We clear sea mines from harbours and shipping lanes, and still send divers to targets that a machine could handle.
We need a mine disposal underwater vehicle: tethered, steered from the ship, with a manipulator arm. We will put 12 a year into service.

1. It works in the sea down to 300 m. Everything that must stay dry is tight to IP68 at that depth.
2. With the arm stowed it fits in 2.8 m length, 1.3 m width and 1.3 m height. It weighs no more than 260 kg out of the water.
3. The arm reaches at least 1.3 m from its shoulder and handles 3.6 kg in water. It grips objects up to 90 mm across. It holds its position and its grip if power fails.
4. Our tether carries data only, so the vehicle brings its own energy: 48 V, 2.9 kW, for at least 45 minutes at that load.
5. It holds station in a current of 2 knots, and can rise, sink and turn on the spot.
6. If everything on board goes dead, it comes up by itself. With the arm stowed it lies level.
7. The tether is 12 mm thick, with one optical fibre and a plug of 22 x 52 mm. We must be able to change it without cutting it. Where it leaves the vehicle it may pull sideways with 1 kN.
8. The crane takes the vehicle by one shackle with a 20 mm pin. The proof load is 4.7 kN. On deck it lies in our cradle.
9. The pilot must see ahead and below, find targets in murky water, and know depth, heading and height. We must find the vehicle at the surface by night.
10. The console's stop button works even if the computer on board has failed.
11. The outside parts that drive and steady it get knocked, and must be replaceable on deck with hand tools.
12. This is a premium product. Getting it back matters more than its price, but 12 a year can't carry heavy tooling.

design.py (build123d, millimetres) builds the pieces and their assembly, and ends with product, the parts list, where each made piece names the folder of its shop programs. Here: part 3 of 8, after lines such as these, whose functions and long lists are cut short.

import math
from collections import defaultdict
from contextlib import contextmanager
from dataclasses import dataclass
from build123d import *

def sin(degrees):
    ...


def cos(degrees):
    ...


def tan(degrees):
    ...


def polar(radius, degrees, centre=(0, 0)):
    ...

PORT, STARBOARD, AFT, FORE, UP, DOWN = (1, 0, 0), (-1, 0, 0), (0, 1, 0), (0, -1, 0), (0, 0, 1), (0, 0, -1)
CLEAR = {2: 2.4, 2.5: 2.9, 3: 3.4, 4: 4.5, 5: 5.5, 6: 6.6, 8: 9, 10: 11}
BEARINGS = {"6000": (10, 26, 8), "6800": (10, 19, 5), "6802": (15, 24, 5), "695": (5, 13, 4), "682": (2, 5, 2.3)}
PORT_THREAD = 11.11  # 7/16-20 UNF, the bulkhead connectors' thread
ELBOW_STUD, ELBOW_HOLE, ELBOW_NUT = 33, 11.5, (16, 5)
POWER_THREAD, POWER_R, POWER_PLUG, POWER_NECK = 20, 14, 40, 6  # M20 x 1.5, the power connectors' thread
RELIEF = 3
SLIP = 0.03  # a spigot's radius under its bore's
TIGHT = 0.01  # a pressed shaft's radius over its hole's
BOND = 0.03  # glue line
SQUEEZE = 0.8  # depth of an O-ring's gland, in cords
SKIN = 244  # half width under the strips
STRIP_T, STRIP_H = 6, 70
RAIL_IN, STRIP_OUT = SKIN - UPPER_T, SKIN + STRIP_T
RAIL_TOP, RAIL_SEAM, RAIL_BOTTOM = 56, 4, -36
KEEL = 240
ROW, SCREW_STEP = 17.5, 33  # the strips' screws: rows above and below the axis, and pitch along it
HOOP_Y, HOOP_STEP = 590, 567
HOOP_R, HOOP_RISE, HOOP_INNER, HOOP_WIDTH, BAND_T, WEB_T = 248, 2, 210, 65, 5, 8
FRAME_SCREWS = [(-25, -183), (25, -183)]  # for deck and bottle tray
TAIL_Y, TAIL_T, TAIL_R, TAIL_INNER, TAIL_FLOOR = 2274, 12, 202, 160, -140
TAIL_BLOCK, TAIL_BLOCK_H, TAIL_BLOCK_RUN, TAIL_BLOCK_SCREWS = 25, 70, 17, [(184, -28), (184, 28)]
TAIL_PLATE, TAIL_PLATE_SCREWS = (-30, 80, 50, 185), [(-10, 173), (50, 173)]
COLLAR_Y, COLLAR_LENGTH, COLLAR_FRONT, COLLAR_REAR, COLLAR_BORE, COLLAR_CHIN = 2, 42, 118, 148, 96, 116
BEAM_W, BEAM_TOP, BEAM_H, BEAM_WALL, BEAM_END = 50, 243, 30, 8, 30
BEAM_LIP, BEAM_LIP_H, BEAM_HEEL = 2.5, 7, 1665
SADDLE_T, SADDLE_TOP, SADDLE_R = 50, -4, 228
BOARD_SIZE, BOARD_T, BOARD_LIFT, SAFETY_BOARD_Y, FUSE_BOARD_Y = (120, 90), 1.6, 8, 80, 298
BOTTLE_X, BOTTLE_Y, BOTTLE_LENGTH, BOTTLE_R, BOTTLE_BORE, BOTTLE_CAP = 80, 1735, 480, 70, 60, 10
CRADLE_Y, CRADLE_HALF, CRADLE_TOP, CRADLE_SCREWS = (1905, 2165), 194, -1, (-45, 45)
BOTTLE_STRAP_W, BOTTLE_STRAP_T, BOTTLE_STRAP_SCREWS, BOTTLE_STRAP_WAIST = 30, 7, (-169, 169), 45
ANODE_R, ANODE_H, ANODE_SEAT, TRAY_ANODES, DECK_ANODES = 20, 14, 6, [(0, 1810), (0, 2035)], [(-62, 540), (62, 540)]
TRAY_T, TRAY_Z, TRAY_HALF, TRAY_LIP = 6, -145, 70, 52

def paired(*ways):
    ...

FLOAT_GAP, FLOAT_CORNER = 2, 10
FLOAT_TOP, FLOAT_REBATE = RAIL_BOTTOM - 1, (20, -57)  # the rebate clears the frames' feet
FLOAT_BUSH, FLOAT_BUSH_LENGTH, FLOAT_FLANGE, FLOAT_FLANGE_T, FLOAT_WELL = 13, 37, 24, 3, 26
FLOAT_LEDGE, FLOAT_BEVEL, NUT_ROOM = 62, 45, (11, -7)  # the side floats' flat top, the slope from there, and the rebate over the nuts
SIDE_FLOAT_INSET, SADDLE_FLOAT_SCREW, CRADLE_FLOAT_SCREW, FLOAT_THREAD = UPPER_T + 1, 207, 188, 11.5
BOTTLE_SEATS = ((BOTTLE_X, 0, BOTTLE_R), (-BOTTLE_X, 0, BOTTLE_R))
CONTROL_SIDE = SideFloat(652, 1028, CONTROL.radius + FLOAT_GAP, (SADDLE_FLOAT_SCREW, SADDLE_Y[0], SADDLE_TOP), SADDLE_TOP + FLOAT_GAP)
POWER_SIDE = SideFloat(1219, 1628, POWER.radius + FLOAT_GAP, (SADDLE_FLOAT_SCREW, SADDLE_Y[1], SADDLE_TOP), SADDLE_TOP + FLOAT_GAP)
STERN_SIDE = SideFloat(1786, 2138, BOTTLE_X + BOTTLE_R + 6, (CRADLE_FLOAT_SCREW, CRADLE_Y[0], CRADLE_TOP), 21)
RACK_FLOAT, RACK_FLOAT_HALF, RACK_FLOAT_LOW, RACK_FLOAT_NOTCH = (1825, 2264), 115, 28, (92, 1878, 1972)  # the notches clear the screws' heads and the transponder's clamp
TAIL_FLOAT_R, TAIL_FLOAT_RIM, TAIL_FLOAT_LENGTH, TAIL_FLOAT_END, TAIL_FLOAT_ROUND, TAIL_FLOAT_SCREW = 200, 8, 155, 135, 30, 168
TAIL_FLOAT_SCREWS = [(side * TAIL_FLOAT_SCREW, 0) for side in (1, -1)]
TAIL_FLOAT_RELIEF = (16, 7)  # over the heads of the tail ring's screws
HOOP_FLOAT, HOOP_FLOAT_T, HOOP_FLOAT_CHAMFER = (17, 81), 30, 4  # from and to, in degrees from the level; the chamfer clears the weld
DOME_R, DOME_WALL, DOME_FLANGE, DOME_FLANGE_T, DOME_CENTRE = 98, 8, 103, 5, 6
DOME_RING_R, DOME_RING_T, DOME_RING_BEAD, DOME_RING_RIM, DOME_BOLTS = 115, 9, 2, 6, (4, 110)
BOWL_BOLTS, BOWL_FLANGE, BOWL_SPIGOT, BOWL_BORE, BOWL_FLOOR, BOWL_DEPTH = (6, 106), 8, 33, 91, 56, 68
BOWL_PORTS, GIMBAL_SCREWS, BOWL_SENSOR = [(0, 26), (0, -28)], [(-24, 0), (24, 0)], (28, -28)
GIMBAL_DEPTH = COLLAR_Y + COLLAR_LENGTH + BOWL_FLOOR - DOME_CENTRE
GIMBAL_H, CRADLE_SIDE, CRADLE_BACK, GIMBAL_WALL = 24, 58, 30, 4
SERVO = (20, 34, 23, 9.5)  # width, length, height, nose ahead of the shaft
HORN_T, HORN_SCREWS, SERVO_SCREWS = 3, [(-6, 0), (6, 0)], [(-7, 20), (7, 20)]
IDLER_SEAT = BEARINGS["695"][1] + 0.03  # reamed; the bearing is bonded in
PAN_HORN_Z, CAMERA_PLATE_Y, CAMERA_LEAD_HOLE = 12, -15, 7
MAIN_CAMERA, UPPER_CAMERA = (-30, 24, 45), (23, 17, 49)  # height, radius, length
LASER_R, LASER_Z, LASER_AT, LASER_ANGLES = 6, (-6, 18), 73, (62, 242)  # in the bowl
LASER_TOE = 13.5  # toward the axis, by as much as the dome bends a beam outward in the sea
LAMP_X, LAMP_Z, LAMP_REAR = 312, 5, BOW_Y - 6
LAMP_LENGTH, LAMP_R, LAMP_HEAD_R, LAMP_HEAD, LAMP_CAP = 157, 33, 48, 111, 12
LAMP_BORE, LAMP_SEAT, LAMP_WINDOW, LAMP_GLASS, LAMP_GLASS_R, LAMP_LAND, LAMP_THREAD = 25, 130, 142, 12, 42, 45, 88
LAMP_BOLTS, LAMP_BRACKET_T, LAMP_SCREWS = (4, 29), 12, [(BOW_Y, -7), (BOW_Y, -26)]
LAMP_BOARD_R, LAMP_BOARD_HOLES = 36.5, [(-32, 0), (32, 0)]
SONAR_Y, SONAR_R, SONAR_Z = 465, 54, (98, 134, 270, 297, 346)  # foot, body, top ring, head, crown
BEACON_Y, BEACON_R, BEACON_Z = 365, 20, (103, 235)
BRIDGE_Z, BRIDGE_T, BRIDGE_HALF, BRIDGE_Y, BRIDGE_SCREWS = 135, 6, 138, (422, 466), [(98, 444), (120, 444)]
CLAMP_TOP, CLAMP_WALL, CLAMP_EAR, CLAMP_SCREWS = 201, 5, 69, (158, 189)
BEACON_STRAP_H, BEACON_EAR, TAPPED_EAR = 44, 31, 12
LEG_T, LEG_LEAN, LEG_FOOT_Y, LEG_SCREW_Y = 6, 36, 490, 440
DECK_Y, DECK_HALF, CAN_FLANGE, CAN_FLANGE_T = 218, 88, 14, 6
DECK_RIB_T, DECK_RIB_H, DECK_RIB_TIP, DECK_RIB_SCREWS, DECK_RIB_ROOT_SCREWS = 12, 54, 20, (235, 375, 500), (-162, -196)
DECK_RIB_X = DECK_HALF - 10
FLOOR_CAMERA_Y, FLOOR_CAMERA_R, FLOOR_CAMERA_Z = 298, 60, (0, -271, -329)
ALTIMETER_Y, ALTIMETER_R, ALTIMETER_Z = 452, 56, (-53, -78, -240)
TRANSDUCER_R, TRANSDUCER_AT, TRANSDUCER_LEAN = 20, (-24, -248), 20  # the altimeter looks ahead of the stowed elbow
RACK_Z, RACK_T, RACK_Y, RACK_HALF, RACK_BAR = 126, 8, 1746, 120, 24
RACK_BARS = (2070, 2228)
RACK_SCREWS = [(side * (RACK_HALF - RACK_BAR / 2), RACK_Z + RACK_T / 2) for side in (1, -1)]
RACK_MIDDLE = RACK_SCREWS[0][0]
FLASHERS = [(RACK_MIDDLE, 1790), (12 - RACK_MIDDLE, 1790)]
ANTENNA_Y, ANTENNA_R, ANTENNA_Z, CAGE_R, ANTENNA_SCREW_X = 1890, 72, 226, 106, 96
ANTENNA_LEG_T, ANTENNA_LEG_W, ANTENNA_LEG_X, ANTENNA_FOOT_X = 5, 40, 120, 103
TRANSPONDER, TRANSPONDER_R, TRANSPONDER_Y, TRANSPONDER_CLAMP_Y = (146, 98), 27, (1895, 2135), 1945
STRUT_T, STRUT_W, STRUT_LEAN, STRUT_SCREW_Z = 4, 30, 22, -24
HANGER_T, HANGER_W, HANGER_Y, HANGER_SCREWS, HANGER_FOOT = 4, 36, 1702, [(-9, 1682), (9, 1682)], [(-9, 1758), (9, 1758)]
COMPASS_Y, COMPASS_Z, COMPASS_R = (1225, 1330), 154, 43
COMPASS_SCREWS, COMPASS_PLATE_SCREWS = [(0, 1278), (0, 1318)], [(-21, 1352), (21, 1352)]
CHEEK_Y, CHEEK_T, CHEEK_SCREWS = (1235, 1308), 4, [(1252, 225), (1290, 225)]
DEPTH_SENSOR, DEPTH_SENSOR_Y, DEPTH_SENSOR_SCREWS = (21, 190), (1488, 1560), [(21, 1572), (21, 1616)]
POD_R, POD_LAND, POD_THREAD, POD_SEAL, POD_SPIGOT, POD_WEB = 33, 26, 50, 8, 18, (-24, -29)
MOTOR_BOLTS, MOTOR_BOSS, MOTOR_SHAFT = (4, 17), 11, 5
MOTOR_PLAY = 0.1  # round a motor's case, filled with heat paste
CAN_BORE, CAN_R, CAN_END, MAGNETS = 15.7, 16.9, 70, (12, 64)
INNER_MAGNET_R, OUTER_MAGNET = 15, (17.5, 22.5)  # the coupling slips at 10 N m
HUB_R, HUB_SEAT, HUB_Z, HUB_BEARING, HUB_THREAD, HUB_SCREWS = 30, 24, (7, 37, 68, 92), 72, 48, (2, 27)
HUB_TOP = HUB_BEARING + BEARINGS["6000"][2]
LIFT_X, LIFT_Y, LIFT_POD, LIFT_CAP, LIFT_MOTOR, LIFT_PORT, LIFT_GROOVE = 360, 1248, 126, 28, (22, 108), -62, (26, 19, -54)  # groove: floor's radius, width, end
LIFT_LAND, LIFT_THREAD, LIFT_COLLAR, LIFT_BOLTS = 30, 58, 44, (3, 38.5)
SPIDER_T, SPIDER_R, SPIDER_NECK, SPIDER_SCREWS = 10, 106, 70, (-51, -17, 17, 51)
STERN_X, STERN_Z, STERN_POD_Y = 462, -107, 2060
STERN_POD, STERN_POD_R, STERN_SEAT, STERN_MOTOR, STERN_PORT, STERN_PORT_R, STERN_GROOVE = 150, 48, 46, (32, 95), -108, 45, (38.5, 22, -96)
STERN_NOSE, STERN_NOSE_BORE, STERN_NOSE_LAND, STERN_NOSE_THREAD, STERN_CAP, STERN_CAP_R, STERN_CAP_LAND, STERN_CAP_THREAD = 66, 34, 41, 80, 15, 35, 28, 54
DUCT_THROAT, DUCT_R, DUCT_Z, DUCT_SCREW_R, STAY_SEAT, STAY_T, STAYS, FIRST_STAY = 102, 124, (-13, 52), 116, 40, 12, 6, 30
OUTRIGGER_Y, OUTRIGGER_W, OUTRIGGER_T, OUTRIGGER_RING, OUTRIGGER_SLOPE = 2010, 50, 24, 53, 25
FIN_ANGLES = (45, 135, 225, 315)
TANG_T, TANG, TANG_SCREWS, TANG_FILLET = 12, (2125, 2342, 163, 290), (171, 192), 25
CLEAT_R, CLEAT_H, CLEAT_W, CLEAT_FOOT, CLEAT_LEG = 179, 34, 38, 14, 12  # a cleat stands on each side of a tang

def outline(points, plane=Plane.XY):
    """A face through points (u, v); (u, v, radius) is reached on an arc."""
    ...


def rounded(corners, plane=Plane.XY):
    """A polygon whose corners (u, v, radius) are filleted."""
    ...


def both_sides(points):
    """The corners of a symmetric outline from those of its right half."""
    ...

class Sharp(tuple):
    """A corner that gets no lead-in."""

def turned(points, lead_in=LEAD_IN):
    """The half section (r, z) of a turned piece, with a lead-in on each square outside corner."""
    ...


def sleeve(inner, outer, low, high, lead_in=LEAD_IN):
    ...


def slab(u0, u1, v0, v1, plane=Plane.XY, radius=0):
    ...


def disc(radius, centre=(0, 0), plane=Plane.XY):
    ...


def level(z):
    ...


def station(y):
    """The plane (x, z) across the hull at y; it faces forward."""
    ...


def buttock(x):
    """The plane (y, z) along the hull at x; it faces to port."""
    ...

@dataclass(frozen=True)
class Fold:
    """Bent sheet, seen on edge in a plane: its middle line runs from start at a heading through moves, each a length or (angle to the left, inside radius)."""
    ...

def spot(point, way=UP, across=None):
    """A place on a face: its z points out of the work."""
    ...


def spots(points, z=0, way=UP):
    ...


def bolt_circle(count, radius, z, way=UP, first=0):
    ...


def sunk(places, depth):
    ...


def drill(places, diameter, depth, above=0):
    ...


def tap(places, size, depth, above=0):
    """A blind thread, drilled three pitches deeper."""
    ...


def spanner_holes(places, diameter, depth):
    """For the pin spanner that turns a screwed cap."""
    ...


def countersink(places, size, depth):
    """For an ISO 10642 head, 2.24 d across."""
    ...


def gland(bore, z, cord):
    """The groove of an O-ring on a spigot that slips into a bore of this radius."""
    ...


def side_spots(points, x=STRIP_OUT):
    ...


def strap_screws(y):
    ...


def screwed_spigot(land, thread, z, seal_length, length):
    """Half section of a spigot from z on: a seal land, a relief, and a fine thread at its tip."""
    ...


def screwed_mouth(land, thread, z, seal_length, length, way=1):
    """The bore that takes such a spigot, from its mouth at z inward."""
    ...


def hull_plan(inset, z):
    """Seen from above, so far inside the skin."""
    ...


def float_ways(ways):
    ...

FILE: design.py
def side_float_section(f):
    outer, top, knee = SKIN - SIDE_FLOAT_INSET, RAIL_TOP - 1, RAIL_IN - FLOAT_LEDGE
    return [(f.inner, FLOAT_TOP), (outer, FLOAT_TOP), (outer, top), (knee, top), (f.inner, top - (knee - f.inner) * tan(FLOAT_BEVEL))]


def bush_holes(places):
    drill(sunk(places, -FLOAT_BUSH_LENGTH), FLOAT_BUSH + 0.5, FLOAT_BUSH_LENGTH)


def side_float_ways(f):
    """Over the nuts, and over the saddle or cradle: each is a roof."""
    y, half = f.screw[1], SADDLE_T / 2 + 1
    return [slab(RAIL_IN - NUT_ROOM[0], STRIP_OUT, 0, TAIL_Y, level(NUT_ROOM[1])), slab(0, STRIP_OUT, y - half, y + half, level(f.bridge))]


def side_float(f):
    with BuildPart() as block:
        extrude(outline(side_float_section(f), station(f.start)), f.end - f.start, dir=AFT)
        extrude(hull_plan(SIDE_FLOAT_INSET, FLOAT_TOP), KEEL, dir=UP, mode=Mode.INTERSECT)
        for way in side_float_ways(f):
            extrude(way, -KEEL, mode=Mode.SUBTRACT)
        bush_holes([spot(f.screw)])
        drill(sunk([spot(f.screw)], -FLOAT_BUSH_LENGTH), FLOAT_WELL, 0, RAIL_TOP)
    return block.part


def make_control_side_float_port():
    return side_float(CONTROL_SIDE)


def make_control_side_float_starboard():
    return mirror(make_control_side_float_port(), Plane.YZ)


def make_power_side_float_port():
    return side_float(POWER_SIDE)


def make_power_side_float_starboard():
    return mirror(make_power_side_float_port(), Plane.YZ)


def make_stern_side_float_port():
    return side_float(STERN_SIDE)


def make_stern_side_float_starboard():
    return mirror(make_stern_side_float_port(), Plane.YZ)


def rack_float_ways():
    """Over the straps, and right through at each side: each is a roof."""
    inner, start, end = RACK_FLOAT_NOTCH
    half, roof = BOTTLE_STRAP_W / 2 + FLOAT_GAP, BOTTLE_R + BOTTLE_STRAP_T + FLOAT_GAP
    return float_ways(tuple((-KEEL, KEEL, y - half, y + half, roof) for y in CRADLE_Y) + paired((inner, KEEL, start, end, RACK_Z)))


def make_rack_float():
    """Bonded under the aft rack, over the bottles."""
    start, end = RACK_FLOAT
    with BuildPart() as block:
        extrude(slab(-RACK_FLOAT_HALF, RACK_FLOAT_HALF, start, end, level(RACK_FLOAT_LOW)), RACK_Z - RACK_FLOAT_LOW)
        for x, z, radius in BOTTLE_SEATS:
            extrude(disc(radius + FLOAT_GAP, (x, z), station(start)), end - start, dir=AFT, mode=Mode.SUBTRACT)
        for way in rack_float_ways():
            extrude(way, -KEEL, mode=Mode.SUBTRACT)
    return block.part


def tail_float_profile():
    return rounded([(0, 0), (TAIL_FLOAT_R, 0), (TAIL_FLOAT_R, TAIL_FLOAT_RIM), (TAIL_FLOAT_END, TAIL_FLOAT_LENGTH, TAIL_FLOAT_ROUND), (0, TAIL_FLOAT_LENGTH)], Plane.XZ)


def tail_float_ways():
    """Over the cleats and the tail plate: each is a roof."""
    half, (x0, x1, low, _) = TANG_T / 2 + CLEAT_W + FLOAT_GAP, TAIL_PLATE
    cleats = slab(CLEAT_R - CLEAT_H / 2 - 2 * FLOAT_GAP, KEEL, -half - FLOAT_GAP, half + FLOAT_GAP, level(TANG[1] - TAIL_Y - TAIL_T + FLOAT_GAP), FLOAT_CORNER)
    return [Rot(0, 0, angle) * cleats for angle in FIN_ANGLES] + [slab(-x1 - 2 * FLOAT_GAP, -x0 + 2 * FLOAT_GAP, low - 2 * FLOAT_GAP, KEEL, level(2 * STRIP_T + 1), FLOAT_CORNER)]


def tail_float_wells():
    """Notches for the bushes' flanges: each is a floor."""
    half = FLOAT_WELL / 2 + FLOAT_GAP
    return float_ways(paired((TAIL_FLOAT_SCREW - half, KEEL, -half, half, FLOAT_BUSH_LENGTH)))


def make_tail_float():
    """Stands on the tail ring between the fins; z runs aft and y up."""
    with BuildPart() as cone:
        revolve(tail_float_profile(), Axis.Z)
        for way in tail_float_ways():
            extrude(way, KEEL, dir=DOWN, mode=Mode.SUBTRACT)
        drill(spots(both_sides(TAIL_BLOCK_SCREWS) + FRAME_SCREWS, 0, DOWN), *TAIL_FLOAT_RELIEF)
        for well in tail_float_wells():
            extrude(well, KEEL, mode=Mode.SUBTRACT)
        bush_holes(spots(TAIL_FLOAT_SCREWS))
    return cone.part


def make_hoop_float():
    """Bonded behind a hoop's web, under its band."""
    (start, end), outer = HOOP_FLOAT, HOOP_R - BAND_T - BOND
    with BuildPart() as sector:
        extrude(outline([polar(outer, start), (*polar(outer, end), outer), polar(HOOP_INNER, end), (*polar(HOOP_INNER, start), -HOOP_INNER)]), HOOP_FLOAT_T)
        chamfer(sector.edges().group_by(Axis.Z)[-1], HOOP_FLOAT_CHAMFER)
    return sector.part


def make_float_bush():
    """The screw clamps through it, and its flange holds the float down."""
    r, top = FLOAT_BUSH / 2, FLOAT_BUSH_LENGTH + FLOAT_FLANGE_T
    with BuildPart() as bush:
        revolve(turned([Sharp((CLEAR[5] / 2, 0)), (r, 0), (r, FLOAT_BUSH_LENGTH), (FLOAT_FLANGE / 2, FLOAT_BUSH_LENGTH), (FLOAT_FLANGE / 2, top), Sharp((CLEAR[5] / 2, top))]), Axis.Z)
    return bush.part


# ---------------------------------------------------------------- nose camera


def make_camera_dome():
    """z runs forward from the collar's face."""
    centre, inner = COLLAR_Y - DOME_CENTRE, DOME_R - DOME_WALL
    mouth, neck = math.sqrt(inner**2 - centre**2), math.sqrt(DOME_R**2 - (DOME_FLANGE_T - centre) ** 2)
    with BuildPart() as dome:
        revolve(turned([(mouth, 0), (DOME_FLANGE - 3, 0), (DOME_FLANGE - 3, 2), (DOME_FLANGE + 0.4, 2), (DOME_FLANGE + 0.4, DOME_FLANGE_T), (neck, DOME_FLANGE_T), (0, centre + DOME_R, DOME_R), (0, centre + inner), (mouth, 0, -inner)], 0), Axis.Z)
    return dome.part


def make_dome_ring():
    bead = DOME_RING_T + DOME_RING_BEAD
    with BuildPart() as ring:
        revolve(turned([(DOME_FLANGE + 0.5, 0), (COLLAR_FRONT, 0), (COLLAR_FRONT, DOME_RING_RIM), (DOME_RING_R, DOME_RING_RIM), Sharp((DOME_RING_R, DOME_RING_T)), (DOME_FLANGE + 1, DOME_RING_T), (DOME_FLANGE + 1, bead), (DOME_R + 0.5, bead), (DOME_R + 0.5, DOME_FLANGE_T), (DOME_FLANGE + 0.5, DOME_FLANGE_T)], 1), Axis.Z)
        countersink(bolt_circle(*DOME_BOLTS, DOME_RING_T, UP, 45), 4, DOME_RING_T)
    return ring.part


def make_camera_bowl():
    """z runs aft from the collar's rear face."""
    spigot, rim = COLLAR_BORE - SLIP, BOWL_BOLTS[1] + 7
    with BuildPart() as bowl:
        revolve(turned([(BOWL_BORE, -BOWL_SPIGOT), (spigot, -BOWL_SPIGOT), (spigot, 0), (rim, 0), (rim, BOWL_FLANGE), (97, BOWL_FLANGE), (46, BOWL_DEPTH, 100), (0, BOWL_DEPTH), (0, BOWL_FLOOR), (46, BOWL_FLOOR), (BOWL_BORE, 6, -96)]), Axis.Z)
        gland(COLLAR_BORE, -6, 2.5)
        drill(bolt_circle(*BOWL_BOLTS, BOWL_FLANGE, UP, 30), CLEAR[5], BOWL_FLANGE)
        drill(spots(BOWL_PORTS, BOWL_DEPTH), PORT_THREAD, BOWL_DEPTH - BOWL_FLOOR)
        tap(spots(GIMBAL_SCREWS, BOWL_FLOOR, DOWN), 4, 7.5)
    return bowl.part


def make_servo():
    """The horn's face is z = 0; the case lies under it and runs back along y."""
    width, length, height, nose = SERVO
    with BuildPart() as servo:
        extrude(slab(-width / 2, width / 2, -nose, length - nose, level(-HORN_T - height), 2), height)
        drill([Pos(0, 0, -HORN_T)], 6.1, 6)
        drill(spots(SERVO_SCREWS, -HORN_T - height, DOWN), 2, 6)
    return servo.part


def make_servo_horn():
    with BuildPart() as horn:
        revolve(turned([(0, -HORN_T - 5.9), (3, -HORN_T - 5.9), (3, 0.2 - HORN_T), (8, 0.2 - HORN_T), (8, 0), (0, 0)], 0), Axis.Z)
        drill(spots(HORN_SCREWS), 2, HORN_T)
    return horn.part


TILT_SERVO = Plane((CRADLE_SIDE, 0, 0), x_dir=UP, z_dir=STARBOARD).location
PAN_SERVO = Pos(0, 0, PAN_HORN_Z)
SERVO_BACK = HORN_T + SERVO[2]
IDLER_X = CRADLE_SIDE + 1


def make_gimbal_frame():
    """Drawn about the dome's centre: the tilt servo stands to port, its idler bearing to starboard."""
    pad, idler, back, w = CRADLE_SIDE + SERVO_BACK, -IDLER_X, GIMBAL_DEPTH, GIMBAL_WALL
    with BuildPart() as frame:
        extrude(outline([(pad, 10), (pad + w, 10), (pad + w, 36), (64, 74), (38, back), (-38, back), (idler - 6, 62), (idler - 6, -12), (idler, -12), (idler, 59), (-35, back - 6), (35, back - 6), (59, 70), (pad, 33)], level(-GIMBAL_H / 2)), GIMBAL_H)
        drill([spot((x, back, z), AFT) for x, z in GIMBAL_SCREWS], CLEAR[4], 6)
        drill([TILT_SERVO * p for p in spots(SERVO_SCREWS, -SERVO_BACK - w, DOWN)], CLEAR[2], w)
        drill([spot((idler - 6, 0, 0), STARBOARD)], IDLER_SEAT, 6)
        extrude(slab(-12, 0, -4, 4, buttock(idler)), -1, mode=Mode.SUBTRACT)
    return frame.part


def make_tilt_cradle():
    side, back, w, floor = CRADLE_SIDE, CRADLE_BACK, GIMBAL_WALL, PAN_HORN_Z - SERVO_BACK
    with BuildPart() as cradle:
        extrude(outline([(side, -9), (side, back + w), (-side, back + w), (-side, -9), (10 - side, -9), (10 - side, 9), (w - side, 15), (w - side, back), (side - w, back), (side - w, -9)], level(-10)), 20)
        extrude(outline([(10, floor - w), (back + w, floor - w), (back + w, -10), (back, -10), (back, floor), (10, floor)], buttock(-12)), 24)
        extrude(disc(3.6, plane=buttock(-side)), -2)
        drill([TILT_SERVO * p for p in spots(HORN_SCREWS, w)], CLEAR[2], w)
        drill([PAN_SERVO * p for p in spots(SERVO_SCREWS, -SERVO_BACK - w, DOWN)], CLEAR[2], w)
        drill([spot((-side - 2, 0, 0), STARBOARD)], 5.2, 12)
        drill([spot((x, back, z), FORE) for x, z in GIMBAL_SCREWS], 8, w)
    return cradle.part


def camera_screws(camera):
    return [(side * 11, camera[0]) for side in (1, -1)]


def make_camera_bracket():
    w, y = GIMBAL_WALL, CAMERA_PLATE_Y
    with BuildPart() as bracket:
        extrude(slab(-18, 18, MAIN_CAMERA[0] - 12, UPPER_CAMERA[0] + 12, station(y), 6), w)
        extrude(rounded([(-10, y), (10, y), (10, 10, 9), (-10, 10, 9)], level(PAN_HORN_Z)), w)
        drill(spots(HORN_SCREWS, PAN_HORN_Z + w), CLEAR[2], w)
        drill([spot((x, y, z), AFT) for camera in (MAIN_CAMERA, UPPER_CAMERA) for x, z in camera_screws(camera)], CLEAR[3], w)
        drill([spot((0, y, camera[0]), AFT) for camera in (MAIN_CAMERA, UPPER_CAMERA)], CAMERA_LEAD_HOLE, w)
    return bracket.part


def camera_barrel(camera):
    _, r, length = camera
    with BuildPart() as barrel:
        revolve(turned([(0, 0), (r - 1, 0), (r - 1, length - 22), (r - 3, length - 22), (r - 3, length - 14), (r, length - 14), (r, length), (r - 4, length), (r - 4, length - 2), (0, length - 2)]), Axis.Z)
        drill(spots([(x, 0) for x, _ in camera_screws(camera)], 0, DOWN), 3, 7)
    return barrel.part


def make_main_camera():
    _, r, length = MAIN_CAMERA
    with BuildPart() as camera:
        add(camera_barrel(MAIN_CAMERA))
        extrude([Rot(0, 0, 45 * k) * slab(r - 1, r, -8, 8, level(length - 12)) for k in range(8)], 9, mode=Mode.SUBTRACT)
    return camera.part


def make_main_camera_lens():
    with BuildPart() as lens:
        revolve(sleeve(0, MAIN_CAMERA[1] - 4.05, MAIN_CAMERA[2] - 2, MAIN_CAMERA[2] - 0.5, 0), Axis.Z)
    return lens.part


def make_upper_camera():
    _, r, length = UPPER_CAMERA
    with BuildPart() as camera:
        add(camera_barrel(UPPER_CAMERA))
        for radius, depth in ((r - 7, 3.5), (r - 10, 5)):
            drill([Pos(0, 0, length)], 2 * radius, depth)
    return camera.part


LASER_NOSE = Pos(LASER_AT, 0, LASER_Z[0]) * Rot(0, LASER_TOE, 0)  # z runs back along the barrel


def make_scaling_laser():
    """Two of them, toed in, send parallel beams into the sea: dots 95 apart in the cameras' view. Drawn in the bowl, on whose bore its foot is bonded."""
    front, rear = LASER_Z
    with BuildPart() as laser:
        extrude(disc(BOWL_BORE - BOND, plane=level(front + 2)) & slab(LASER_AT, BOWL_BORE, -4, 4, level(front + 2)), 9)
        extrude(LASER_NOSE * disc(LASER_R - 1), rear - front)
        extrude(LASER_NOSE * disc(LASER_R), 6)
        drill([LASER_NOSE * spot((0, 0, 0), DOWN)], LASER_R, 2)
    return laser.part


# ---------------------------------------------------------------- lamps (z runs forward from the rear face)

LAMP_SEAL = 8


def make_lamp_body():
    with BuildPart() as body:
        revolve(turned([(LAMP_BORE, LAMP_CAP), (LAMP_R, LAMP_CAP), (LAMP_R, LAMP_HEAD - 14), (LAMP_HEAD_R, LAMP_HEAD - 3), (LAMP_HEAD_R, LAMP_HEAD)] + screwed_spigot(LAMP_LAND, LAMP_THREAD, LAMP_HEAD, LAMP_SEAL, LAMP_SEAT - LAMP_HEAD)
                       + [(4.5, LAMP_SEAT), Sharp((4.5, LAMP_SEAT - 12)), (LAMP_BORE, LAMP_SEAT - 12)]), Axis.Z)
        gland(LAMP_LAND, LAMP_HEAD + LAMP_SEAL / 2, 2)
        tap(bolt_circle(*LAMP_BOLTS, LAMP_CAP, DOWN, 45), 4, 10)
        tap(spots(LAMP_BOARD_HOLES, LAMP_SEAT), 3, 8)
    return body.part


def make_lamp_bezel():
    lip, glass = LAMP_WINDOW + LAMP_GLASS, LAMP_GLASS_R + 0.1
    mouth = screwed_mouth(LAMP_LAND, LAMP_THREAD, LAMP_HEAD, LAMP_SEAL, LAMP_SEAT - LAMP_HEAD + 1)
    with BuildPart() as bezel:
        revolve(turned(mouth + [(glass, mouth[-1][1]), (glass, lip), (glass - 2, lip), (glass - 2, LAMP_LENGTH), (LAMP_HEAD_R, LAMP_LENGTH), (LAMP_HEAD_R, LAMP_HEAD)]), Axis.Z)
        revolve(sleeve(glass - 1, LAMP_GLASS_R + SQUEEZE * 2, LAMP_WINDOW + 2, LAMP_WINDOW + 4.7, 0), Axis.Z, mode=Mode.SUBTRACT)
    return bezel.part


def make_lamp_reflector():
    with BuildPart() as reflector:
        revolve(turned([(LAMP_BOARD_R + 0.5, LAMP_SEAT), (LAMP_GLASS_R, LAMP_SEAT), (LAMP_GLASS_R, LAMP_WINDOW), (LAMP_BOARD_R + 2.5, LAMP_WINDOW)]), Axis.Z)
    return reflector.part


def make_lamp_window():
    with BuildPart() as window:
        revolve(sleeve(0, LAMP_GLASS_R, 0, LAMP_GLASS), Axis.Z)
    return window.part


def make_lamp_board():
    with BuildPart() as board:
        extrude(disc(LAMP_BOARD_R), BOARD_T)
        drill(spots(LAMP_BOARD_HOLES, BOARD_T), 3.2, BOARD_T)
    return board.part


def make_lamp_cap():
    spigot = LAMP_BORE - SLIP
    with BuildPart() as cap:
        revolve(turned([(0, 0), (LAMP_R, 0), (LAMP_R, LAMP_CAP), (spigot, LAMP_CAP), (spigot, LAMP_CAP + 9), (0, LAMP_CAP + 9)]), Axis.Z)
        gland(LAMP_BORE, LAMP_CAP + 4.5, 2)
        drill(bolt_circle(*LAMP_BOLTS, 0, DOWN, 45), CLEAR[4], LAMP_CAP)
        drill([spot((0, 0, 0), DOWN)], ELBOW_HOLE, LAMP_CAP + 9)
    return cap.part


def make_lamp_bracket():
    """Drawn about the lamp's axis; the hull lies toward -x."""
    root, r = STRIP_OUT - LAMP_X, LAMP_BOLTS[1] * cos(45)
    with BuildPart() as bracket:
        extrude(rounded([(root, -STRIP_H / 2 - LAMP_Z), (r + 8, -r - 14, 6), (r + 8, 8 - r, 4), (-r - 8, 8 - r, 6), (root, -LAMP_Z + 2)]), LAMP_BRACKET_T)
        drill(spots([(-r, -r), (r, -r)], LAMP_BRACKET_T), CLEAR[4], LAMP_BRACKET_T)
        tap([spot((root, z - LAMP_Z, LAMP_BRACKET_T / 2), STARBOARD) for _, z in LAMP_SCREWS], 6, 16)
    return bracket.part


# ---------------------------------------------------------------- bow sensors, bridge and deck


def grip_ribs(count, radius, low, high, mode=Mode.ADD):
    extrude([disc(2.5, polar(radius, 360 * k / count + 8), level(low)) for k in range(count)], high - low, mode=mode)


def make_sonar_body():
    foot, body, ring, head, _ = SONAR_Z
    with BuildPart() as sonar:
        revolve(turned([(0, foot), (SONAR_R + 2, foot), (SONAR_R + 2, body), (SONAR_R, body), (SONAR_R, ring), (SONAR_R + 1, ring), (SONAR_R + 1, ring + 7), (SONAR_R + 2, ring + 7), (SONAR_R + 2, head), (0, head)]), Axis.Z)
        grip_ribs(16, SONAR_R + 1.5, ring + 2, head - 1)
        grip_ribs(16, SONAR_R + 2.5, foot + 10, body, Mode.SUBTRACT)
        drill([spot((0, 0, foot), DOWN)], PORT_THREAD, 10)
    return sonar.part


def make_sonar_boot():
    head, crown = SONAR_Z[3:]
    with BuildPart() as boot:
        revolve(turned([(0, head), (SONAR_R + 1, head), (SONAR_R + 1, crown - 12), (SONAR_R - 4, crown - 6, 6), (20, crown - 1, 200), (20, crown), (0, crown)], 0), Axis.Z)
        grip_ribs(16, SONAR_R + 1.5, head + 7, crown, Mode.SUBTRACT)
    return boot.part


def make_beacon():
    low, high = BEACON_Z
    with BuildPart() as beacon:
        revolve(turned([(0, low), (BEACON_R, low), (BEACON_R, high - 15), (BEACON_R - 1, high - 15), (BEACON_R - 1, high - 13), (BEACON_R + 1, high - 13), (BEACON_R + 1, high - 8), (BEACON_R - 1, high - 8), (BEACON_R - 1, high - 6),
                        (BEACON_R + 1, high - 6), (BEACON_R + 1, high), (17, high), (17, high - 2), (15, high - 2), (15, high), (12, high), (12, high - 2), (0, high - 2)]), Axis.Z)
        drill([spot((0, 0, low), DOWN)], PORT_THREAD, 10)
    return beacon.part


def make_beacon_window():
    with BuildPart() as window:
        revolve(sleeve(0, 11.95, BEACON_Z[1] - 2, BEACON_Z[1], 0), Axis.Z)
    return window.part


def clamp_half(thickness):
    """The front half of a clamp about the sonar's axis, 1 short of the middle; its ears are so thick."""
    ear = CLAMP_EAR + 9
    extrude((disc(SONAR_R + CLAMP_WALL) & slab(-ear, ear, -ear, -1)).moved(Pos(0, 0, BRIDGE_Z)), CLAMP_TOP - BRIDGE_Z)
    extrude(slab(-ear, ear, -1 - thickness, -1, level(BRIDGE_Z)), CLAMP_TOP - BRIDGE_Z)


def clamp_screws():
    return [spot((side * CLAMP_EAR, -1 - CLAMP_WALL, z), FORE) for side in (1, -1) for z in CLAMP_SCREWS]


def beacon_screws(y):
    return [spot((side * BEACON_EAR, y, BRIDGE_Z + BEACON_STRAP_H / 2), FORE) for side in (1, -1)]


def make_sonar_bridge():
    """The clamp's front half, with wings for the legs and a seat for the beacon."""
    beacon = BEACON_Y - SONAR_Y
    with BuildPart() as bridge:
        clamp_half(CLAMP_WALL)
        extrude(slab(-BRIDGE_HALF, BRIDGE_HALF, BRIDGE_Y[0] - SONAR_Y, -1, level(BRIDGE_Z), 2), BRIDGE_T)
        extrude(slab(-BEACON_EAR - 7, BEACON_EAR + 7, beacon + 1, beacon + 1 + TAPPED_EAR, level(BRIDGE_Z)) + (disc(BEACON_R + CLAMP_WALL, (0, beacon), level(BRIDGE_Z)) & slab(-30, 30, beacon + 1, 0, level(BRIDGE_Z))), BEACON_STRAP_H)
        extrude(slab(-12, 12, beacon + BEACON_R, -SONAR_R + 3, level(BRIDGE_Z)), BEACON_STRAP_H)
        drill([Pos(0, 0, CLAMP_TOP)], 2 * SONAR_R, CLAMP_TOP - BRIDGE_Z)
        drill([Pos(0, beacon, CLAMP_TOP)], 2 * BEACON_R, CLAMP_TOP - BRIDGE_Z)
        drill(spots([(side * x, y - SONAR_Y) for x, y in BRIDGE_SCREWS for side in (1, -1)], BRIDGE_Z + BRIDGE_T), CLEAR[6], BRIDGE_T)
        drill(clamp_screws(), CLEAR[5], CLAMP_WALL)
        drill(beacon_screws(beacon + 1), 3.8, TAPPED_EAR)
    return bridge.part


def make_sonar_clamp():
    with BuildPart() as clamp:
        clamp_half(TAPPED_EAR)
        drill(sunk(clamp_screws(), CLAMP_WALL - TAPPED_EAR), 3.8, TAPPED_EAR)
        drill([Pos(0, 0, CLAMP_TOP)], 2 * SONAR_R, CLAMP_TOP - BRIDGE_Z)
    return clamp.part


def make_beacon_strap():
    outer, ear = BEACON_R + CLAMP_WALL, BEACON_EAR + 7
    with BuildPart() as strap:
        with BuildSketch(level(BRIDGE_Z)):
            add(disc(outer) & slab(-ear, ear, -ear, -1))
            add(slab(-ear, ear, -1 - CLAMP_WALL, -1))
            add(disc(BEACON_R), mode=Mode.SUBTRACT)
        extrude(amount=BEACON_STRAP_H)
        drill(beacon_screws(-1 - CLAMP_WALL), CLEAR[5], CLAMP_WALL)
    return strap.part


def leg_fold():
    t, radius = LEG_T, 1.5 * LEG_T
    middle, knee = radius + t / 2, -2
    slant = (BRIDGE_Z - t / 2 - knee - middle) / cos(LEG_LEAN)
    top = RAIL_IN - t / 2 - middle - slant * sin(LEG_LEAN) - (BRIDGE_SCREWS[0][0] - 11)
    return Fold(station(LEG_FOOT_Y), (RAIL_IN - t / 2, RAIL_BOTTOM), 90, (knee - RAIL_BOTTOM, (LEG_LEAN, radius), slant, (90 - LEG_LEAN, radius), top), t)


def make_bridge_leg_port():
    fold = leg_fold()
    (x, z), _ = list(fold.walk())[2]
    slant = Plane((x, 0, z), x_dir=(-sin(LEG_LEAN), 0, cos(LEG_LEAN)), z_dir=(-cos(LEG_LEAN), 0, -sin(LEG_LEAN)))
    length = fold.moves[2]
    with BuildPart() as leg:
        extrude(fold.section(), LEG_FOOT_Y - BRIDGE_Y[0])
        extrude(outline([(0, LEG_FOOT_Y), (length, BRIDGE_Y[1]), (2 * length, BRIDGE_Y[1]), (2 * length, LEG_FOOT_Y + 5), (0, LEG_FOOT_Y + 5)], slant), 80, both=True, mode=Mode.SUBTRACT)
        drill(side_spots(strap_screws(HOOP_Y)[:1], RAIL_IN), CLEAR[8], LEG_T)
        drill(side_spots([(LEG_SCREW_Y, -ROW)], RAIL_IN), CLEAR[6], LEG_T)
        drill(spots(BRIDGE_SCREWS, BRIDGE_Z), 6, LEG_T)
    return leg.part


def make_bridge_leg_starboard():
    return mirror(make_bridge_leg_port(), Plane.YZ)


def deck_fold():
    t = TRAY_T
    return Fold(buttock(-DECK_HALF), (DECK_Y, -t / 2), 0, (HOOP_Y - WEB_T / 2 - DECK_Y - 2.5 * t, (-90, 1.5 * t), TRAY_LIP - 2.5 * t), t)


def can_screws(radius, y=0, z=TRAY_Z + CAN_FLANGE_T):
    return spots([polar(radius + CAN_FLANGE / 2, angle, (0, y)) for angle in (0, 130, 230)], z)


def deck_rib_screws():
    return [(side * DECK_RIB_X, y) for y in DECK_RIB_SCREWS for side in (1, -1)]


def deck_rib_root_screws():
    return [(side * DECK_RIB_X, z) for z in DECK_RIB_ROOT_SCREWS for side in (1, -1)]


def make_bow_deck():
    with BuildPart() as deck:
        extrude(deck_fold().section(), 2 * DECK_HALF)
        for side in (1, -1):
            extrude(slab(side * (DECK_RIB_X - DECK_RIB_T / 2 - 4), side * (DECK_HALF + 1), HOOP_Y - WEB_T / 2 - 3.5 * TRAY_T, HOOP_Y), -TRAY_LIP, mode=Mode.SUBTRACT)
        for y, radius in ((FLOOR_CAMERA_Y, FLOOR_CAMERA_R), (ALTIMETER_Y, ALTIMETER_R)):
            drill([Pos(0, y, 0)], 2 * radius + 1, TRAY_T)
            drill(can_screws(radius, y, 0), 5, TRAY_T)
        drill([spot((x, HOOP_Y - WEB_T / 2, z - TRAY_Z), AFT) for x, z in FRAME_SCREWS] + spots(DECK_ANODES), 6, TRAY_T)
        drill(spots(deck_rib_screws()), CLEAR[6], TRAY_T)
    return deck.part


def make_deck_rib():
    """Carries an edge of the deck from the first frame.."""
    root, top = HOOP_Y - WEB_T / 2, TRAY_Z - TRAY_T
    with BuildPart() as rib:
        extrude(rounded([(DECK_Y, top), (DECK_Y, top - DECK_RIB_TIP, 6), (root - 40, top - DECK_RIB_H, 40), (root, top - DECK_RIB_H), (root, top)], buttock(-DECK_RIB_T / 2)), DECK_RIB_T)
        tap(spots([(0, y) for y in DECK_RIB_SCREWS], top), 6, 11.5)
        tap([spot((0, root, z), AFT) for z in DECK_RIB_ROOT_SCREWS], 6, 13.5)
    return rib.part


def can_flange(radius):
    return [(radius, TRAY_Z), (radius + CAN_FLANGE, TRAY_Z), (radius + CAN_FLANGE, TRAY_Z + CAN_FLANGE_T), (radius, TRAY_Z + CAN_FLANGE_T)]


def make_floor_camera():
    top, low, _ = FLOOR_CAMERA_Z
    r = FLOOR_CAMERA_R
    with BuildPart() as can:
        revolve(turned([(0, low), (r, low)] + can_flange(r) + [(r, top - 24), (r - 1.5, top - 24), (r - 1.5, top - 21), (r, top - 21), (r, top), (0, top)]), Axis.Z)
        drill(can_screws(r), CLEAR[5], CAN_FLANGE_T)
        drill([Pos(0, 0, top)], PORT_THREAD, 10)
    return can.part


def make_floor_camera_dome():
    _, low, tip = FLOOR_CAMERA_Z
    with BuildPart() as dome:
        revolve(turned([(0, tip), (low - tip, low, low - tip), (0, low)], 0), Axis.Z)
        extrude([Pos(0, 0, low) * Rot(0, 0, 45 * k) * Rot(0, 135, 0) * disc(8, plane=level(low - tip - 4)) for k in range(8)], 4.5)
    return dome.part


def make_altimeter():
    boss, top, face = ALTIMETER_Z
    r = ALTIMETER_R
    with BuildPart() as can:
        revolve(turned([(0, face), (r, face)] + can_flange(r) + [(r, top), (r / 2, top), (r / 2, boss), (0, boss)]), Axis.Z)
        extrude(Pos(0, *TRANSDUCER_AT) * Rot(-TRANSDUCER_LEAN, 0, 0) * disc(TRANSDUCER_R), 20)
        drill(can_screws(r), CLEAR[5], CAN_FLANGE_T)
        drill([spot((0, r, top - 25), AFT)], 20, 1.5, 1)
        drill([spot((0, r - 1.5, top - 25), AFT)], PORT_THREAD, 10)
    return can.part


# ---------------------------------------------------------------- aft rack and the units under the beam


def transponder_screws():
    return [(RACK_MIDDLE, TRANSPONDER_CLAMP_Y + k * 11) for k in (-1, 1)]

def make_aft_rack():
    inner, ends = RACK_HALF - RACK_BAR, [RACK_Y, *RACK_BARS]
    with BuildPart() as rack:
        with BuildSketch(level(RACK_Z)):
            add(slab(-RACK_HALF, RACK_HALF, RACK_Y, TAIL_Y))
            for y0, y1 in zip(ends, ends[1:] + [TAIL_Y + 20]):
                add(slab(-inner, inner, y0 + RACK_BAR, y1, radius=8), mode=Mode.SUBTRACT)
            for centre in FLASHERS:
                add(disc(23, centre))
        extrude(amount=RACK_T)
        top = RACK_Z + RACK_T
        drill(spots(FLASHERS, top), 20, RACK_T)
        drill(spots([(side * ANTENNA_FOOT_X, ANTENNA_Y) for side in (1, -1)] + transponder_screws(), top), CLEAR[5], RACK_T)
        drill(spots([(side * RACK_MIDDLE, CRADLE_Y[1]) for side in (1, -1)], top), 6, RACK_T)
        drill(spots(HANGER_FOOT, top), 5, RACK_T)
        tap([spot((x, TAIL_Y, z), AFT) for x, z in RACK_SCREWS], 5, 15)
    return rack.part


def strut_fold():
    t, radius, knee = STRUT_T, 1.5 * STRUT_T, 28
    middle, low = radius + t / 2, STRUT_SCREW_Z - 10
    slant = (RACK_Z + RACK_T + t / 2 - knee - middle) / cos(STRUT_LEAN)
    top = CRADLE_HALF + t / 2 - middle - slant * sin(STRUT_LEAN) - (RACK_HALF - RACK_BAR)
    return Fold(station(STRUT_W / 2), (CRADLE_HALF + t / 2, low), 90, (knee - low, (STRUT_LEAN, radius), slant, (90 - STRUT_LEAN, radius), top), t)


def make_rack_strut():
    with BuildPart() as strut:
        extrude(strut_fold().section(), STRUT_W)
        drill([spot((CRADLE_HALF + STRUT_T, 0, STRUT_SCREW_Z), PORT), Pos(RACK_MIDDLE, 0, RACK_Z + RACK_T + STRUT_T)], CLEAR[6], STRUT_T)
    return strut.part


def hanger_fold():
    t, radius = HANGER_T, 1.5 * HANGER_T
    middle, top, low, start = radius + t / 2, BEAM_TOP - BEAM_H - t / 2, RACK_Z + RACK_T + t / 2, HANGER_SCREWS[0][1] - 9
    return Fold(buttock(-HANGER_W / 2), (start, top), 0, (HANGER_Y - start - middle, (-90, radius), top - low - 2 * middle, (90, radius), RACK_Y + RACK_BAR - HANGER_Y - middle), t)


def make_rack_hanger():
    with BuildPart() as hanger:
        extrude(hanger_fold().section(), HANGER_W)
        drill(spots(HANGER_SCREWS, BEAM_TOP - BEAM_H) + spots(HANGER_FOOT, RACK_Z + RACK_T + HANGER_T), CLEAR[5], HANGER_T)
    return hanger.part


def antenna_leg_fold():
    t, radius, low = ANTENNA_LEG_T, 1.5 * ANTENNA_LEG_T, RACK_Z + RACK_T
    start, middle = ANTENNA_SCREW_X - 10, radius + t / 2
    lip = ANTENNA_LEG_X - t / 2 - middle - start
    return Fold(station(ANTENNA_LEG_W / 2), (start, low + t / 2), 0, (lip, (90, radius), ANTENNA_Z - low - t - 2 * middle, (90, radius), lip), t)


def make_antenna_leg():
    with BuildPart() as leg:
        extrude(antenna_leg_fold().section(), ANTENNA_LEG_W)
        drill([Pos(ANTENNA_SCREW_X, 0, ANTENNA_Z), Pos(ANTENNA_FOOT_X, 0, RACK_Z + RACK_T + ANTENNA_LEG_T)], 5, ANTENNA_LEG_T)
    return leg.part


def antenna_screws(z):
    return spots([(side * ANTENNA_SCREW_X, 0) for side in (1, -1)], z)


def make_antenna_dome():
    """Its flange's underside is z = 0."""
    r = ANTENNA_R
    with BuildPart() as dome:
        revolve(turned([(0, -70), (r - 4, -70), (r - 4, 0), (CAGE_R, 0), (CAGE_R, 10), (r, 10), (r, 34), (0, 34 + r, r)]), Axis.Z)
        for k in range(4):
            rib = Plane((0, 0, 0), x_dir=(*polar(1, 90 * k), 0), z_dir=(*polar(1, 90 * k - 90), 0))
            extrude(outline([(0, 10), (r + 1.5, 10), (r + 1.5, 34), (0, 35.5 + r, r + 1.5)], rib), 3, both=True)
        drill(antenna_screws(10), CLEAR[5], 10)
        drill([spot((0, 0, -70), DOWN)], PORT_THREAD, 10)
    return dome.part


def make_antenna_cage():
    with BuildPart() as cage:
        revolve(sleeve(ANTENNA_R + 14, CAGE_R, 0, 5, 0), Axis.Z)
        for z, r in ((14, CAGE_R), (26, CAGE_R - 6), (36, CAGE_R - 18)):
            revolve(sleeve(r - 7, r, z, z + 4, 0), Axis.Z)
        for k in range(10):
            rib = Plane((0, 0, 0), x_dir=(*polar(1, 18 + 36 * k), 0), z_dir=(*polar(1, 36 * k - 72), 0))
            extrude(outline([(CAGE_R - 8, 2), (CAGE_R - 1, 2), (CAGE_R - 1, 18), (CAGE_R - 7, 30), (CAGE_R - 19, 39), (CAGE_R - 24, 37), (CAGE_R - 14, 26), (CAGE_R - 8, 16)], rib), 2, both=True)
        drill(antenna_screws(45), 11, 40)
        drill(antenna_screws(5), CLEAR[5], 5)
    return cage.part


def flasher_body(radius, height):
    with BuildPart() as body:
        revolve(turned([(0, -18), (10, -18), (10, 0), (radius, 0), (radius, height - 20), (radius + 2, height - 20), (radius + 2, height), (0, height)]), Axis.Z)
    return body.part


def flasher_lens(radius, low, height):
    with BuildPart() as lens:
        revolve(turned([(0, low), (radius, low), (radius, low + 14), (radius - 3, low + 14), (radius - 3, low + height - 8), (radius, low + height - 8), (radius, low + height), (0, low + height)]), Axis.Z)
        extrude([disc(2, polar(radius - 3, 60 * k), level(low + 14)) for k in range(6)], height - 22)
    return lens.part


def make_strobe():
    return flasher_body(21, 103)


def make_strobe_lens():
    return flasher_lens(21, 103, 72)


def make_radio_beacon():
    return flasher_body(20, 98)


def make_radio_beacon_cover():
    return flasher_lens(19, 98, 80)


def make_transponder():
    length = TRANSPONDER_Y[1] - TRANSPONDER_Y[0]
    with BuildPart() as can:
        revolve(turned([(0, 0), (TRANSPONDER_R - 6, 0), (TRANSPONDER_R, 6, 6), (TRANSPONDER_R, length - 8), (TRANSPONDER_R - 8, length, 8), (0, length)], 0), Axis.Z)
        drill([spot((0, 0, 0), DOWN)], PORT_THREAD, 10)
    return can.part


def make_transponder_clamp():
    """A slit collar about the transponder's axis, drawn in the hull's x and z."""
    r, tab, top = TRANSPONDER_R, RACK_MIDDLE - TRANSPONDER[0], RACK_Z - TRANSPONDER[1]
    with BuildPart() as clamp:
        with BuildSketch(station(20)):
            add(disc(r + 4))
            add(slab(tab - 9, -15, top - 20, top))
            add(slab(r, r + 22, -7, 7))
            add(disc(r), mode=Mode.SUBTRACT)
            add(slab(0, r + 23, -1, 1), mode=Mode.SUBTRACT)
        extrude(amount=40)
        drill(spots([(tab, y - TRANSPONDER_CLAMP_Y) for _, y in transponder_screws()], top), 3.8, 17)
        drill([Pos(r + 13, 0, 7)], CLEAR[5], 14)
    return clamp.part


def make_compass_plate():
    with BuildPart() as plate:
        extrude(slab(-COMPASS_R, COMPASS_R, COMPASS_SCREWS[0][1] - 12, COMPASS_PLATE_SCREWS[0][1] + 12, radius=3), STRIP_T)
        drill(spots(COMPASS_SCREWS + COMPASS_PLATE_SCREWS, STRIP_T), CLEAR[5], STRIP_T)
    return plate.part


def make_compass_cheek():
    """Stands on the compass plate, against the beam's port side."""
    low = BEAM_TOP - BEAM_H
    with BuildPart() as cheek:
        extrude(slab(*CHEEK_Y, low, BEAM_TOP - BEAM_LIP_H - 0.5, buttock(BEAM_W / 2), 2), CHEEK_T)
        drill(side_spots(CHEEK_SCREWS, BEAM_W / 2 + CHEEK_T), CLEAR[6], CHEEK_T)
    return cheek.part


def make_compass():
    """z runs aft from its face, y up."""
    length, pad = COMPASS_Y[1] - COMPASS_Y[0], BEAM_TOP - BEAM_H - STRIP_T - COMPASS_Z
    with BuildPart() as compass:
        revolve(turned([(0, 0), (COMPASS_R - 2, 0), (COMPASS_R - 2, 8), (COMPASS_R, 8), (COMPASS_R, length), (0, length)], 1), Axis.Z)
        extrude(slab(-14, 14, 0, pad, level(42)), length - 44)
        extrude(rounded(both_sides([(9, 15, 8.9), (9, -22, 5), (29, -22, 5), (29, 27, 9)])), -4)
        drill([spot((0, pad, y - COMPASS_Y[0]), AFT) for _, y in COMPASS_SCREWS], 5, 12)
        drill([Pos(0, 0, length)], PORT_THREAD, 10)
    return compass.part


def make_depth_sensor():
    """z runs aft from its connector's seat, y up; its foot lies under the beam."""
    length, top = DEPTH_SENSOR_Y[1] - DEPTH_SENSOR_Y[0], BEAM_TOP - BEAM_H - DEPTH_SENSOR[1]
    with BuildPart() as sensor:
        revolve(sleeve(0, 19, 0, length, 1), Axis.Z)
        extrude([disc(2, polar(19, 30 * k), level(8)) for k in range(12)], length - 8, mode=Mode.SUBTRACT)
        extrude(slab(-8, 8, top - 7, top, level(length - 30)), DEPTH_SENSOR_SCREWS[1][1] - DEPTH_SENSOR_Y[1] + 38)
        drill([spot((0, top, y - DEPTH_SENSOR_Y[0]), AFT) for _, y in DEPTH_SENSOR_SCREWS], CLEAR[5], 7)
        drill([spot((0, 0, 0), DOWN)], PORT_THREAD, 10)
    return sensor.part


# ---------------------------------------------------------------- thrusters


def flipped(points):
    return [(r, -z) for r, z in points]


def pod_mouth():
    """The can screws in here; the motor hangs on the web behind it."""
    mouth = screwed_mouth(POD_LAND, POD_THREAD, 0, POD_SEAL, POD_SPIGOT + 1, -1)
    return mouth[:-1] + [(mouth[-1][0], POD_WEB[0]), (MOTOR_BOSS + SLIP, POD_WEB[0]), Sharp((MOTOR_BOSS + SLIP, POD_WEB[1]))]


def pod_port(radius, z):
    """A connector's seat on the -x side."""
    return spot((-radius, 0, z), STARBOARD)


def wire_groove(floor, width, z=0):
    """Takes the motor's wires along its close seat, from the port to the plug on its rear end."""
    return slab(-floor, 0, -width / 2, width / 2, level(z), 0.48 * width)


def make_lift_pod():
    tail, bore = flipped(screwed_spigot(LIFT_LAND, LIFT_THREAD, LIFT_POD, POD_SEAL, 20)), LIFT_MOTOR[0] + MOTOR_PLAY
    floor, width, end = LIFT_GROOVE
    with BuildPart() as pod:
        revolve(turned(pod_mouth() + [(bore, POD_WEB[1]), (bore, tail[-1][1])] + tail[::-1] + [(POD_R, -LIFT_POD), (POD_R, -SPIDER_T - 6), (LIFT_COLLAR, -SPIDER_T - 6), (LIFT_COLLAR, -SPIDER_T), (POD_R, -SPIDER_T), (POD_R, 0)]), Axis.Z)
        gland(LIFT_LAND, -LIFT_POD - POD_SEAL / 2, 2)
        extrude(wire_groove(floor, width, end), -LIFT_POD, mode=Mode.SUBTRACT)
        drill(bolt_circle(*MOTOR_BOLTS, POD_WEB[0], UP, 45), CLEAR[4], POD_WEB[0] - POD_WEB[1])
        drill(bolt_circle(*LIFT_BOLTS, -SPIDER_T), CLEAR[5], 6)
        drill([pod_port(POD_R, LIFT_PORT)], 23, 2, 1)
        drill([pod_port(POD_R - 2, LIFT_PORT)], PORT_THREAD, 10)
    return pod.part


def make_lift_pod_cap():
    mouth = screwed_mouth(LIFT_LAND, LIFT_THREAD, 0, POD_SEAL, 21)
    with BuildPart() as cap:
        revolve(turned(mouth + [(0, mouth[-1][1]), (0, LIFT_CAP), (POD_R - 4, LIFT_CAP), (POD_R, LIFT_CAP - 4, -4), (POD_R, 0)]), Axis.Z)
    return cap.part


def make_stern_pod():
    mouth = screwed_mouth(STERN_NOSE_LAND, STERN_NOSE_THREAD, -STERN_POD, POD_SEAL, POD_SPIGOT + 1)
    ring = OUTRIGGER_Y - STERN_POD_Y - OUTRIGGER_W / 2
    stays, bore = DUCT_Z[0] - STAY_T, STERN_MOTOR[0] + MOTOR_PLAY
    floor, width, end = STERN_GROOVE
    with BuildPart() as pod:
        revolve(turned(pod_mouth() + [(bore, POD_WEB[1]), (bore, mouth[-1][1])] + mouth[::-1]
                       + [(STERN_POD_R, -STERN_POD), (STERN_POD_R, ring - 12), (OUTRIGGER_RING - 1, ring - 12), (OUTRIGGER_RING - 1, ring), (STERN_SEAT - SLIP, ring), (STERN_SEAT - SLIP, stays), (STAY_SEAT, stays), (STAY_SEAT, DUCT_Z[0] + 1), (POD_R, 0)]), Axis.Z)
        drill(bolt_circle(*MOTOR_BOLTS, POD_WEB[0], UP, 45), CLEAR[4], POD_WEB[0] - POD_WEB[1])
        tap(pod_ring_screws(STERN_SEAT, OUTRIGGER_Y - STERN_POD_Y), 4, 6.8)
        tap(stay_screws(STAY_SEAT), 4, 7.5)
        extrude(wire_groove(floor, width, end), mouth[-1][1] - end, mode=Mode.SUBTRACT)
        drill([pod_port(STERN_POD_R, STERN_PORT)], 2 * POWER_R + 1, STERN_POD_R - STERN_PORT_R, 1)
        drill([pod_port(STERN_PORT_R, STERN_PORT)], POWER_THREAD, 16)
    return pod.part


def pod_ring_screws(radius, z):
    """On the far side from the outrigger's arm, which lies along -x."""
    return [spot((*polar(radius, angle), z), (cos(angle), sin(angle), 0)) for angle in (-75, 75)]


def stay_screws(radius):
    return [spot((*polar(radius, angle), DUCT_Z[0] - STAY_T / 2), (cos(angle), sin(angle), 0)) for angle in (FIRST_STAY + 30, FIRST_STAY + 210)]


def make_stern_pod_nose():
    """z runs aft from its front face."""
    mouth = screwed_mouth(STERN_CAP_LAND, STERN_CAP_THREAD, 0, POD_SEAL, POD_SPIGOT + 1)
    spigot = screwed_spigot(STERN_NOSE_LAND, STERN_NOSE_THREAD, STERN_NOSE, POD_SEAL, POD_SPIGOT)
    with BuildPart() as nose:
        revolve(turned(mouth + [(POD_LAND, mouth[-1][1]), (POD_LAND, mouth[-1][1] + 2), (STERN_NOSE_BORE, mouth[-1][1] + 10), (STERN_NOSE_BORE, spigot[-1][1])] + spigot[::-1] + [(STERN_POD_R, STERN_NOSE), (STERN_CAP_R + 1, 0, -190)]), Axis.Z)
        gland(STERN_NOSE_LAND, STERN_NOSE + POD_SEAL / 2, 2)
    return nose.part


def make_stern_pod_cap():
    spigot = screwed_spigot(STERN_CAP_LAND, STERN_CAP_THREAD, STERN_CAP, POD_SEAL, POD_SPIGOT)
    with BuildPart() as cap:
        revolve(turned([(0, 0), (STERN_CAP_R - 11, 0), (STERN_CAP_R - 11, 2), (STERN_CAP_R - 8, 2), (STERN_CAP_R, 10, 8), (STERN_CAP_R, STERN_CAP)] + spigot + [(20, spigot[-1][1]), (20, 8), (0, 8)]), Axis.Z)
        gland(STERN_CAP_LAND, STERN_CAP + POD_SEAL / 2, 2)
    return cap.part


def thruster_motor(radius, length):
    """Its case lies close in the pod, which leads its heat to the sea."""
    face = POD_WEB[1]
    with BuildPart() as motor:
        revolve(turned([(0, face - length), (radius, face - length), (radius, face), (MOTOR_BOSS, face), (MOTOR_BOSS, face + 3), (MOTOR_SHAFT + 0.05, face + 3), (MOTOR_SHAFT + 0.05, face - 20), (0, face - 20)]), Axis.Z)
        drill(bolt_circle(*MOTOR_BOLTS, face, UP, 45), 4, 10)
    return motor.part


def make_lift_motor():
    return thruster_motor(*LIFT_MOTOR)


def make_stern_motor():
    return thruster_motor(*STERN_MOTOR)


def shaft_flat(play, z):
    """The flat on the gearbox's shaft, which drives the inner magnets."""
    return slab(MOTOR_SHAFT - 1 + play, MOTOR_SHAFT + 1, -4, 4, level(z))


def make_lift_motor_shaft():
    with BuildPart() as shaft:
        revolve(sleeve(0, MOTOR_SHAFT, POD_WEB[1] - 19.9, MAGNETS[0]), Axis.Z)
        extrude(shaft_flat(0, -POD_SPIGOT - 1), POD_SPIGOT + 1 + MAGNETS[0], mode=Mode.SUBTRACT)
    return shaft.part


def make_stern_motor_shaft():
    return make_lift_motor_shaft()


def make_inner_magnet_rotor():
    with BuildPart() as rotor:
        revolve(turned([(MOTOR_SHAFT - TIGHT, -POD_SPIGOT), (10, -POD_SPIGOT), (10, MAGNETS[0]), (INNER_MAGNET_R, MAGNETS[0]), (INNER_MAGNET_R, MAGNETS[1]), (0, MAGNETS[1]), (0, MAGNETS[0]), (MOTOR_SHAFT - TIGHT, MAGNETS[0])]), Axis.Z)
        extrude(shaft_flat(SLIP, -POD_SPIGOT), POD_SPIGOT + MAGNETS[0])
    return rotor.part


def make_outer_magnet_rotor():
    """Magnets and back iron are welded into a stainless jacket, since the hub floods."""
    with BuildPart() as rotor:
        revolve(sleeve(*OUTER_MAGNET, *MAGNETS), Axis.Z)
    return rotor.part


def make_sealing_can():
    """Stands still between the two magnet rotors, and is the propeller's axle."""
    bore, _, width = BEARINGS["6000"]
    tip, flange = HUB_BEARING + width - 0.2, HUB_Z[0] - 1
    spigot = flipped(screwed_spigot(POD_LAND, POD_THREAD, 0, POD_SEAL, POD_SPIGOT))
    with BuildPart() as can:
        revolve(turned([(0, MAGNETS[1] + 2), (CAN_BORE, MAGNETS[1] + 2), (CAN_BORE, -POD_SPIGOT)] + spigot[::-1] + [(POD_R, 0), (POD_R, flange), (CAN_R, flange), (CAN_R, CAN_END), (7, CAN_END), (7, HUB_BEARING), (bore / 2 - 0.01, HUB_BEARING), (bore / 2 - 0.01, tip), (0, tip)]), Axis.Z)
        gland(POD_LAND, -POD_SEAL / 2, 2)
        tap([Pos(0, 0, tip)], 5, 8.3)
        spanner_holes(bolt_circle(2, 27.5, flange), 4.2, 3)
    return can.part


def make_hub_bush():
    with BuildPart() as bush:
        revolve(sleeve(CAN_R + 0.08, OUTER_MAGNET[1] + BOND + 0.03, HUB_Z[0], MAGNETS[0]), Axis.Z)
    return bush.part


def make_propeller_hub():
    front, shoulder, end, _ = HUB_Z
    outside = BEARINGS["6000"][1]
    bore, seat, root = OUTER_MAGNET[1] + BOND, HUB_TOP - 0.1, HUB_THREAD / 2 - 1.2
    with BuildPart() as hub:
        revolve(turned([(bore, front), (HUB_SEAT, front), (HUB_SEAT, shoulder), (HUB_R, shoulder), (HUB_R, end), (root, end), (root, end + RELIEF), (HUB_THREAD / 2, end + RELIEF), (HUB_THREAD / 2, seat), (outside / 2, seat), (outside / 2, HUB_BEARING),
                        (11.5, HUB_BEARING), (11.5, CAN_END + 0.7), (CAN_R + 1, CAN_END + 0.7), (CAN_R + 1, MAGNETS[1]), (bore, MAGNETS[1])]), Axis.Z)
        tap(bolt_circle(*HUB_SCREWS, shoulder, DOWN), 3, 9)
    return hub.part


def make_hub_washer():
    with BuildPart() as washer:
        revolve(sleeve(CLEAR[5] / 2, 7, 0, 1.2, 0), Axis.Z)
    return washer.part


def make_hub_cap():
    """Its floor holds the bearing's outer ring; water drains through the tip."""
    end, tip, relief = HUB_Z[2], HUB_Z[3], HUB_THREAD / 2 + 0.3
    with BuildPart() as cap:
        revolve(turned([(11, HUB_TOP), (relief, HUB_TOP), (relief, HUB_TOP - RELIEF), (HUB_THREAD / 2, HUB_TOP - RELIEF), (HUB_THREAD / 2, end), (HUB_R, end), (HUB_R - 2, tip - 4), (HUB_R - 6, tip, 4), (4.5, tip), Sharp((4.5, tip - 4)), (11, tip - 4)]), Axis.Z)
    return cap.part
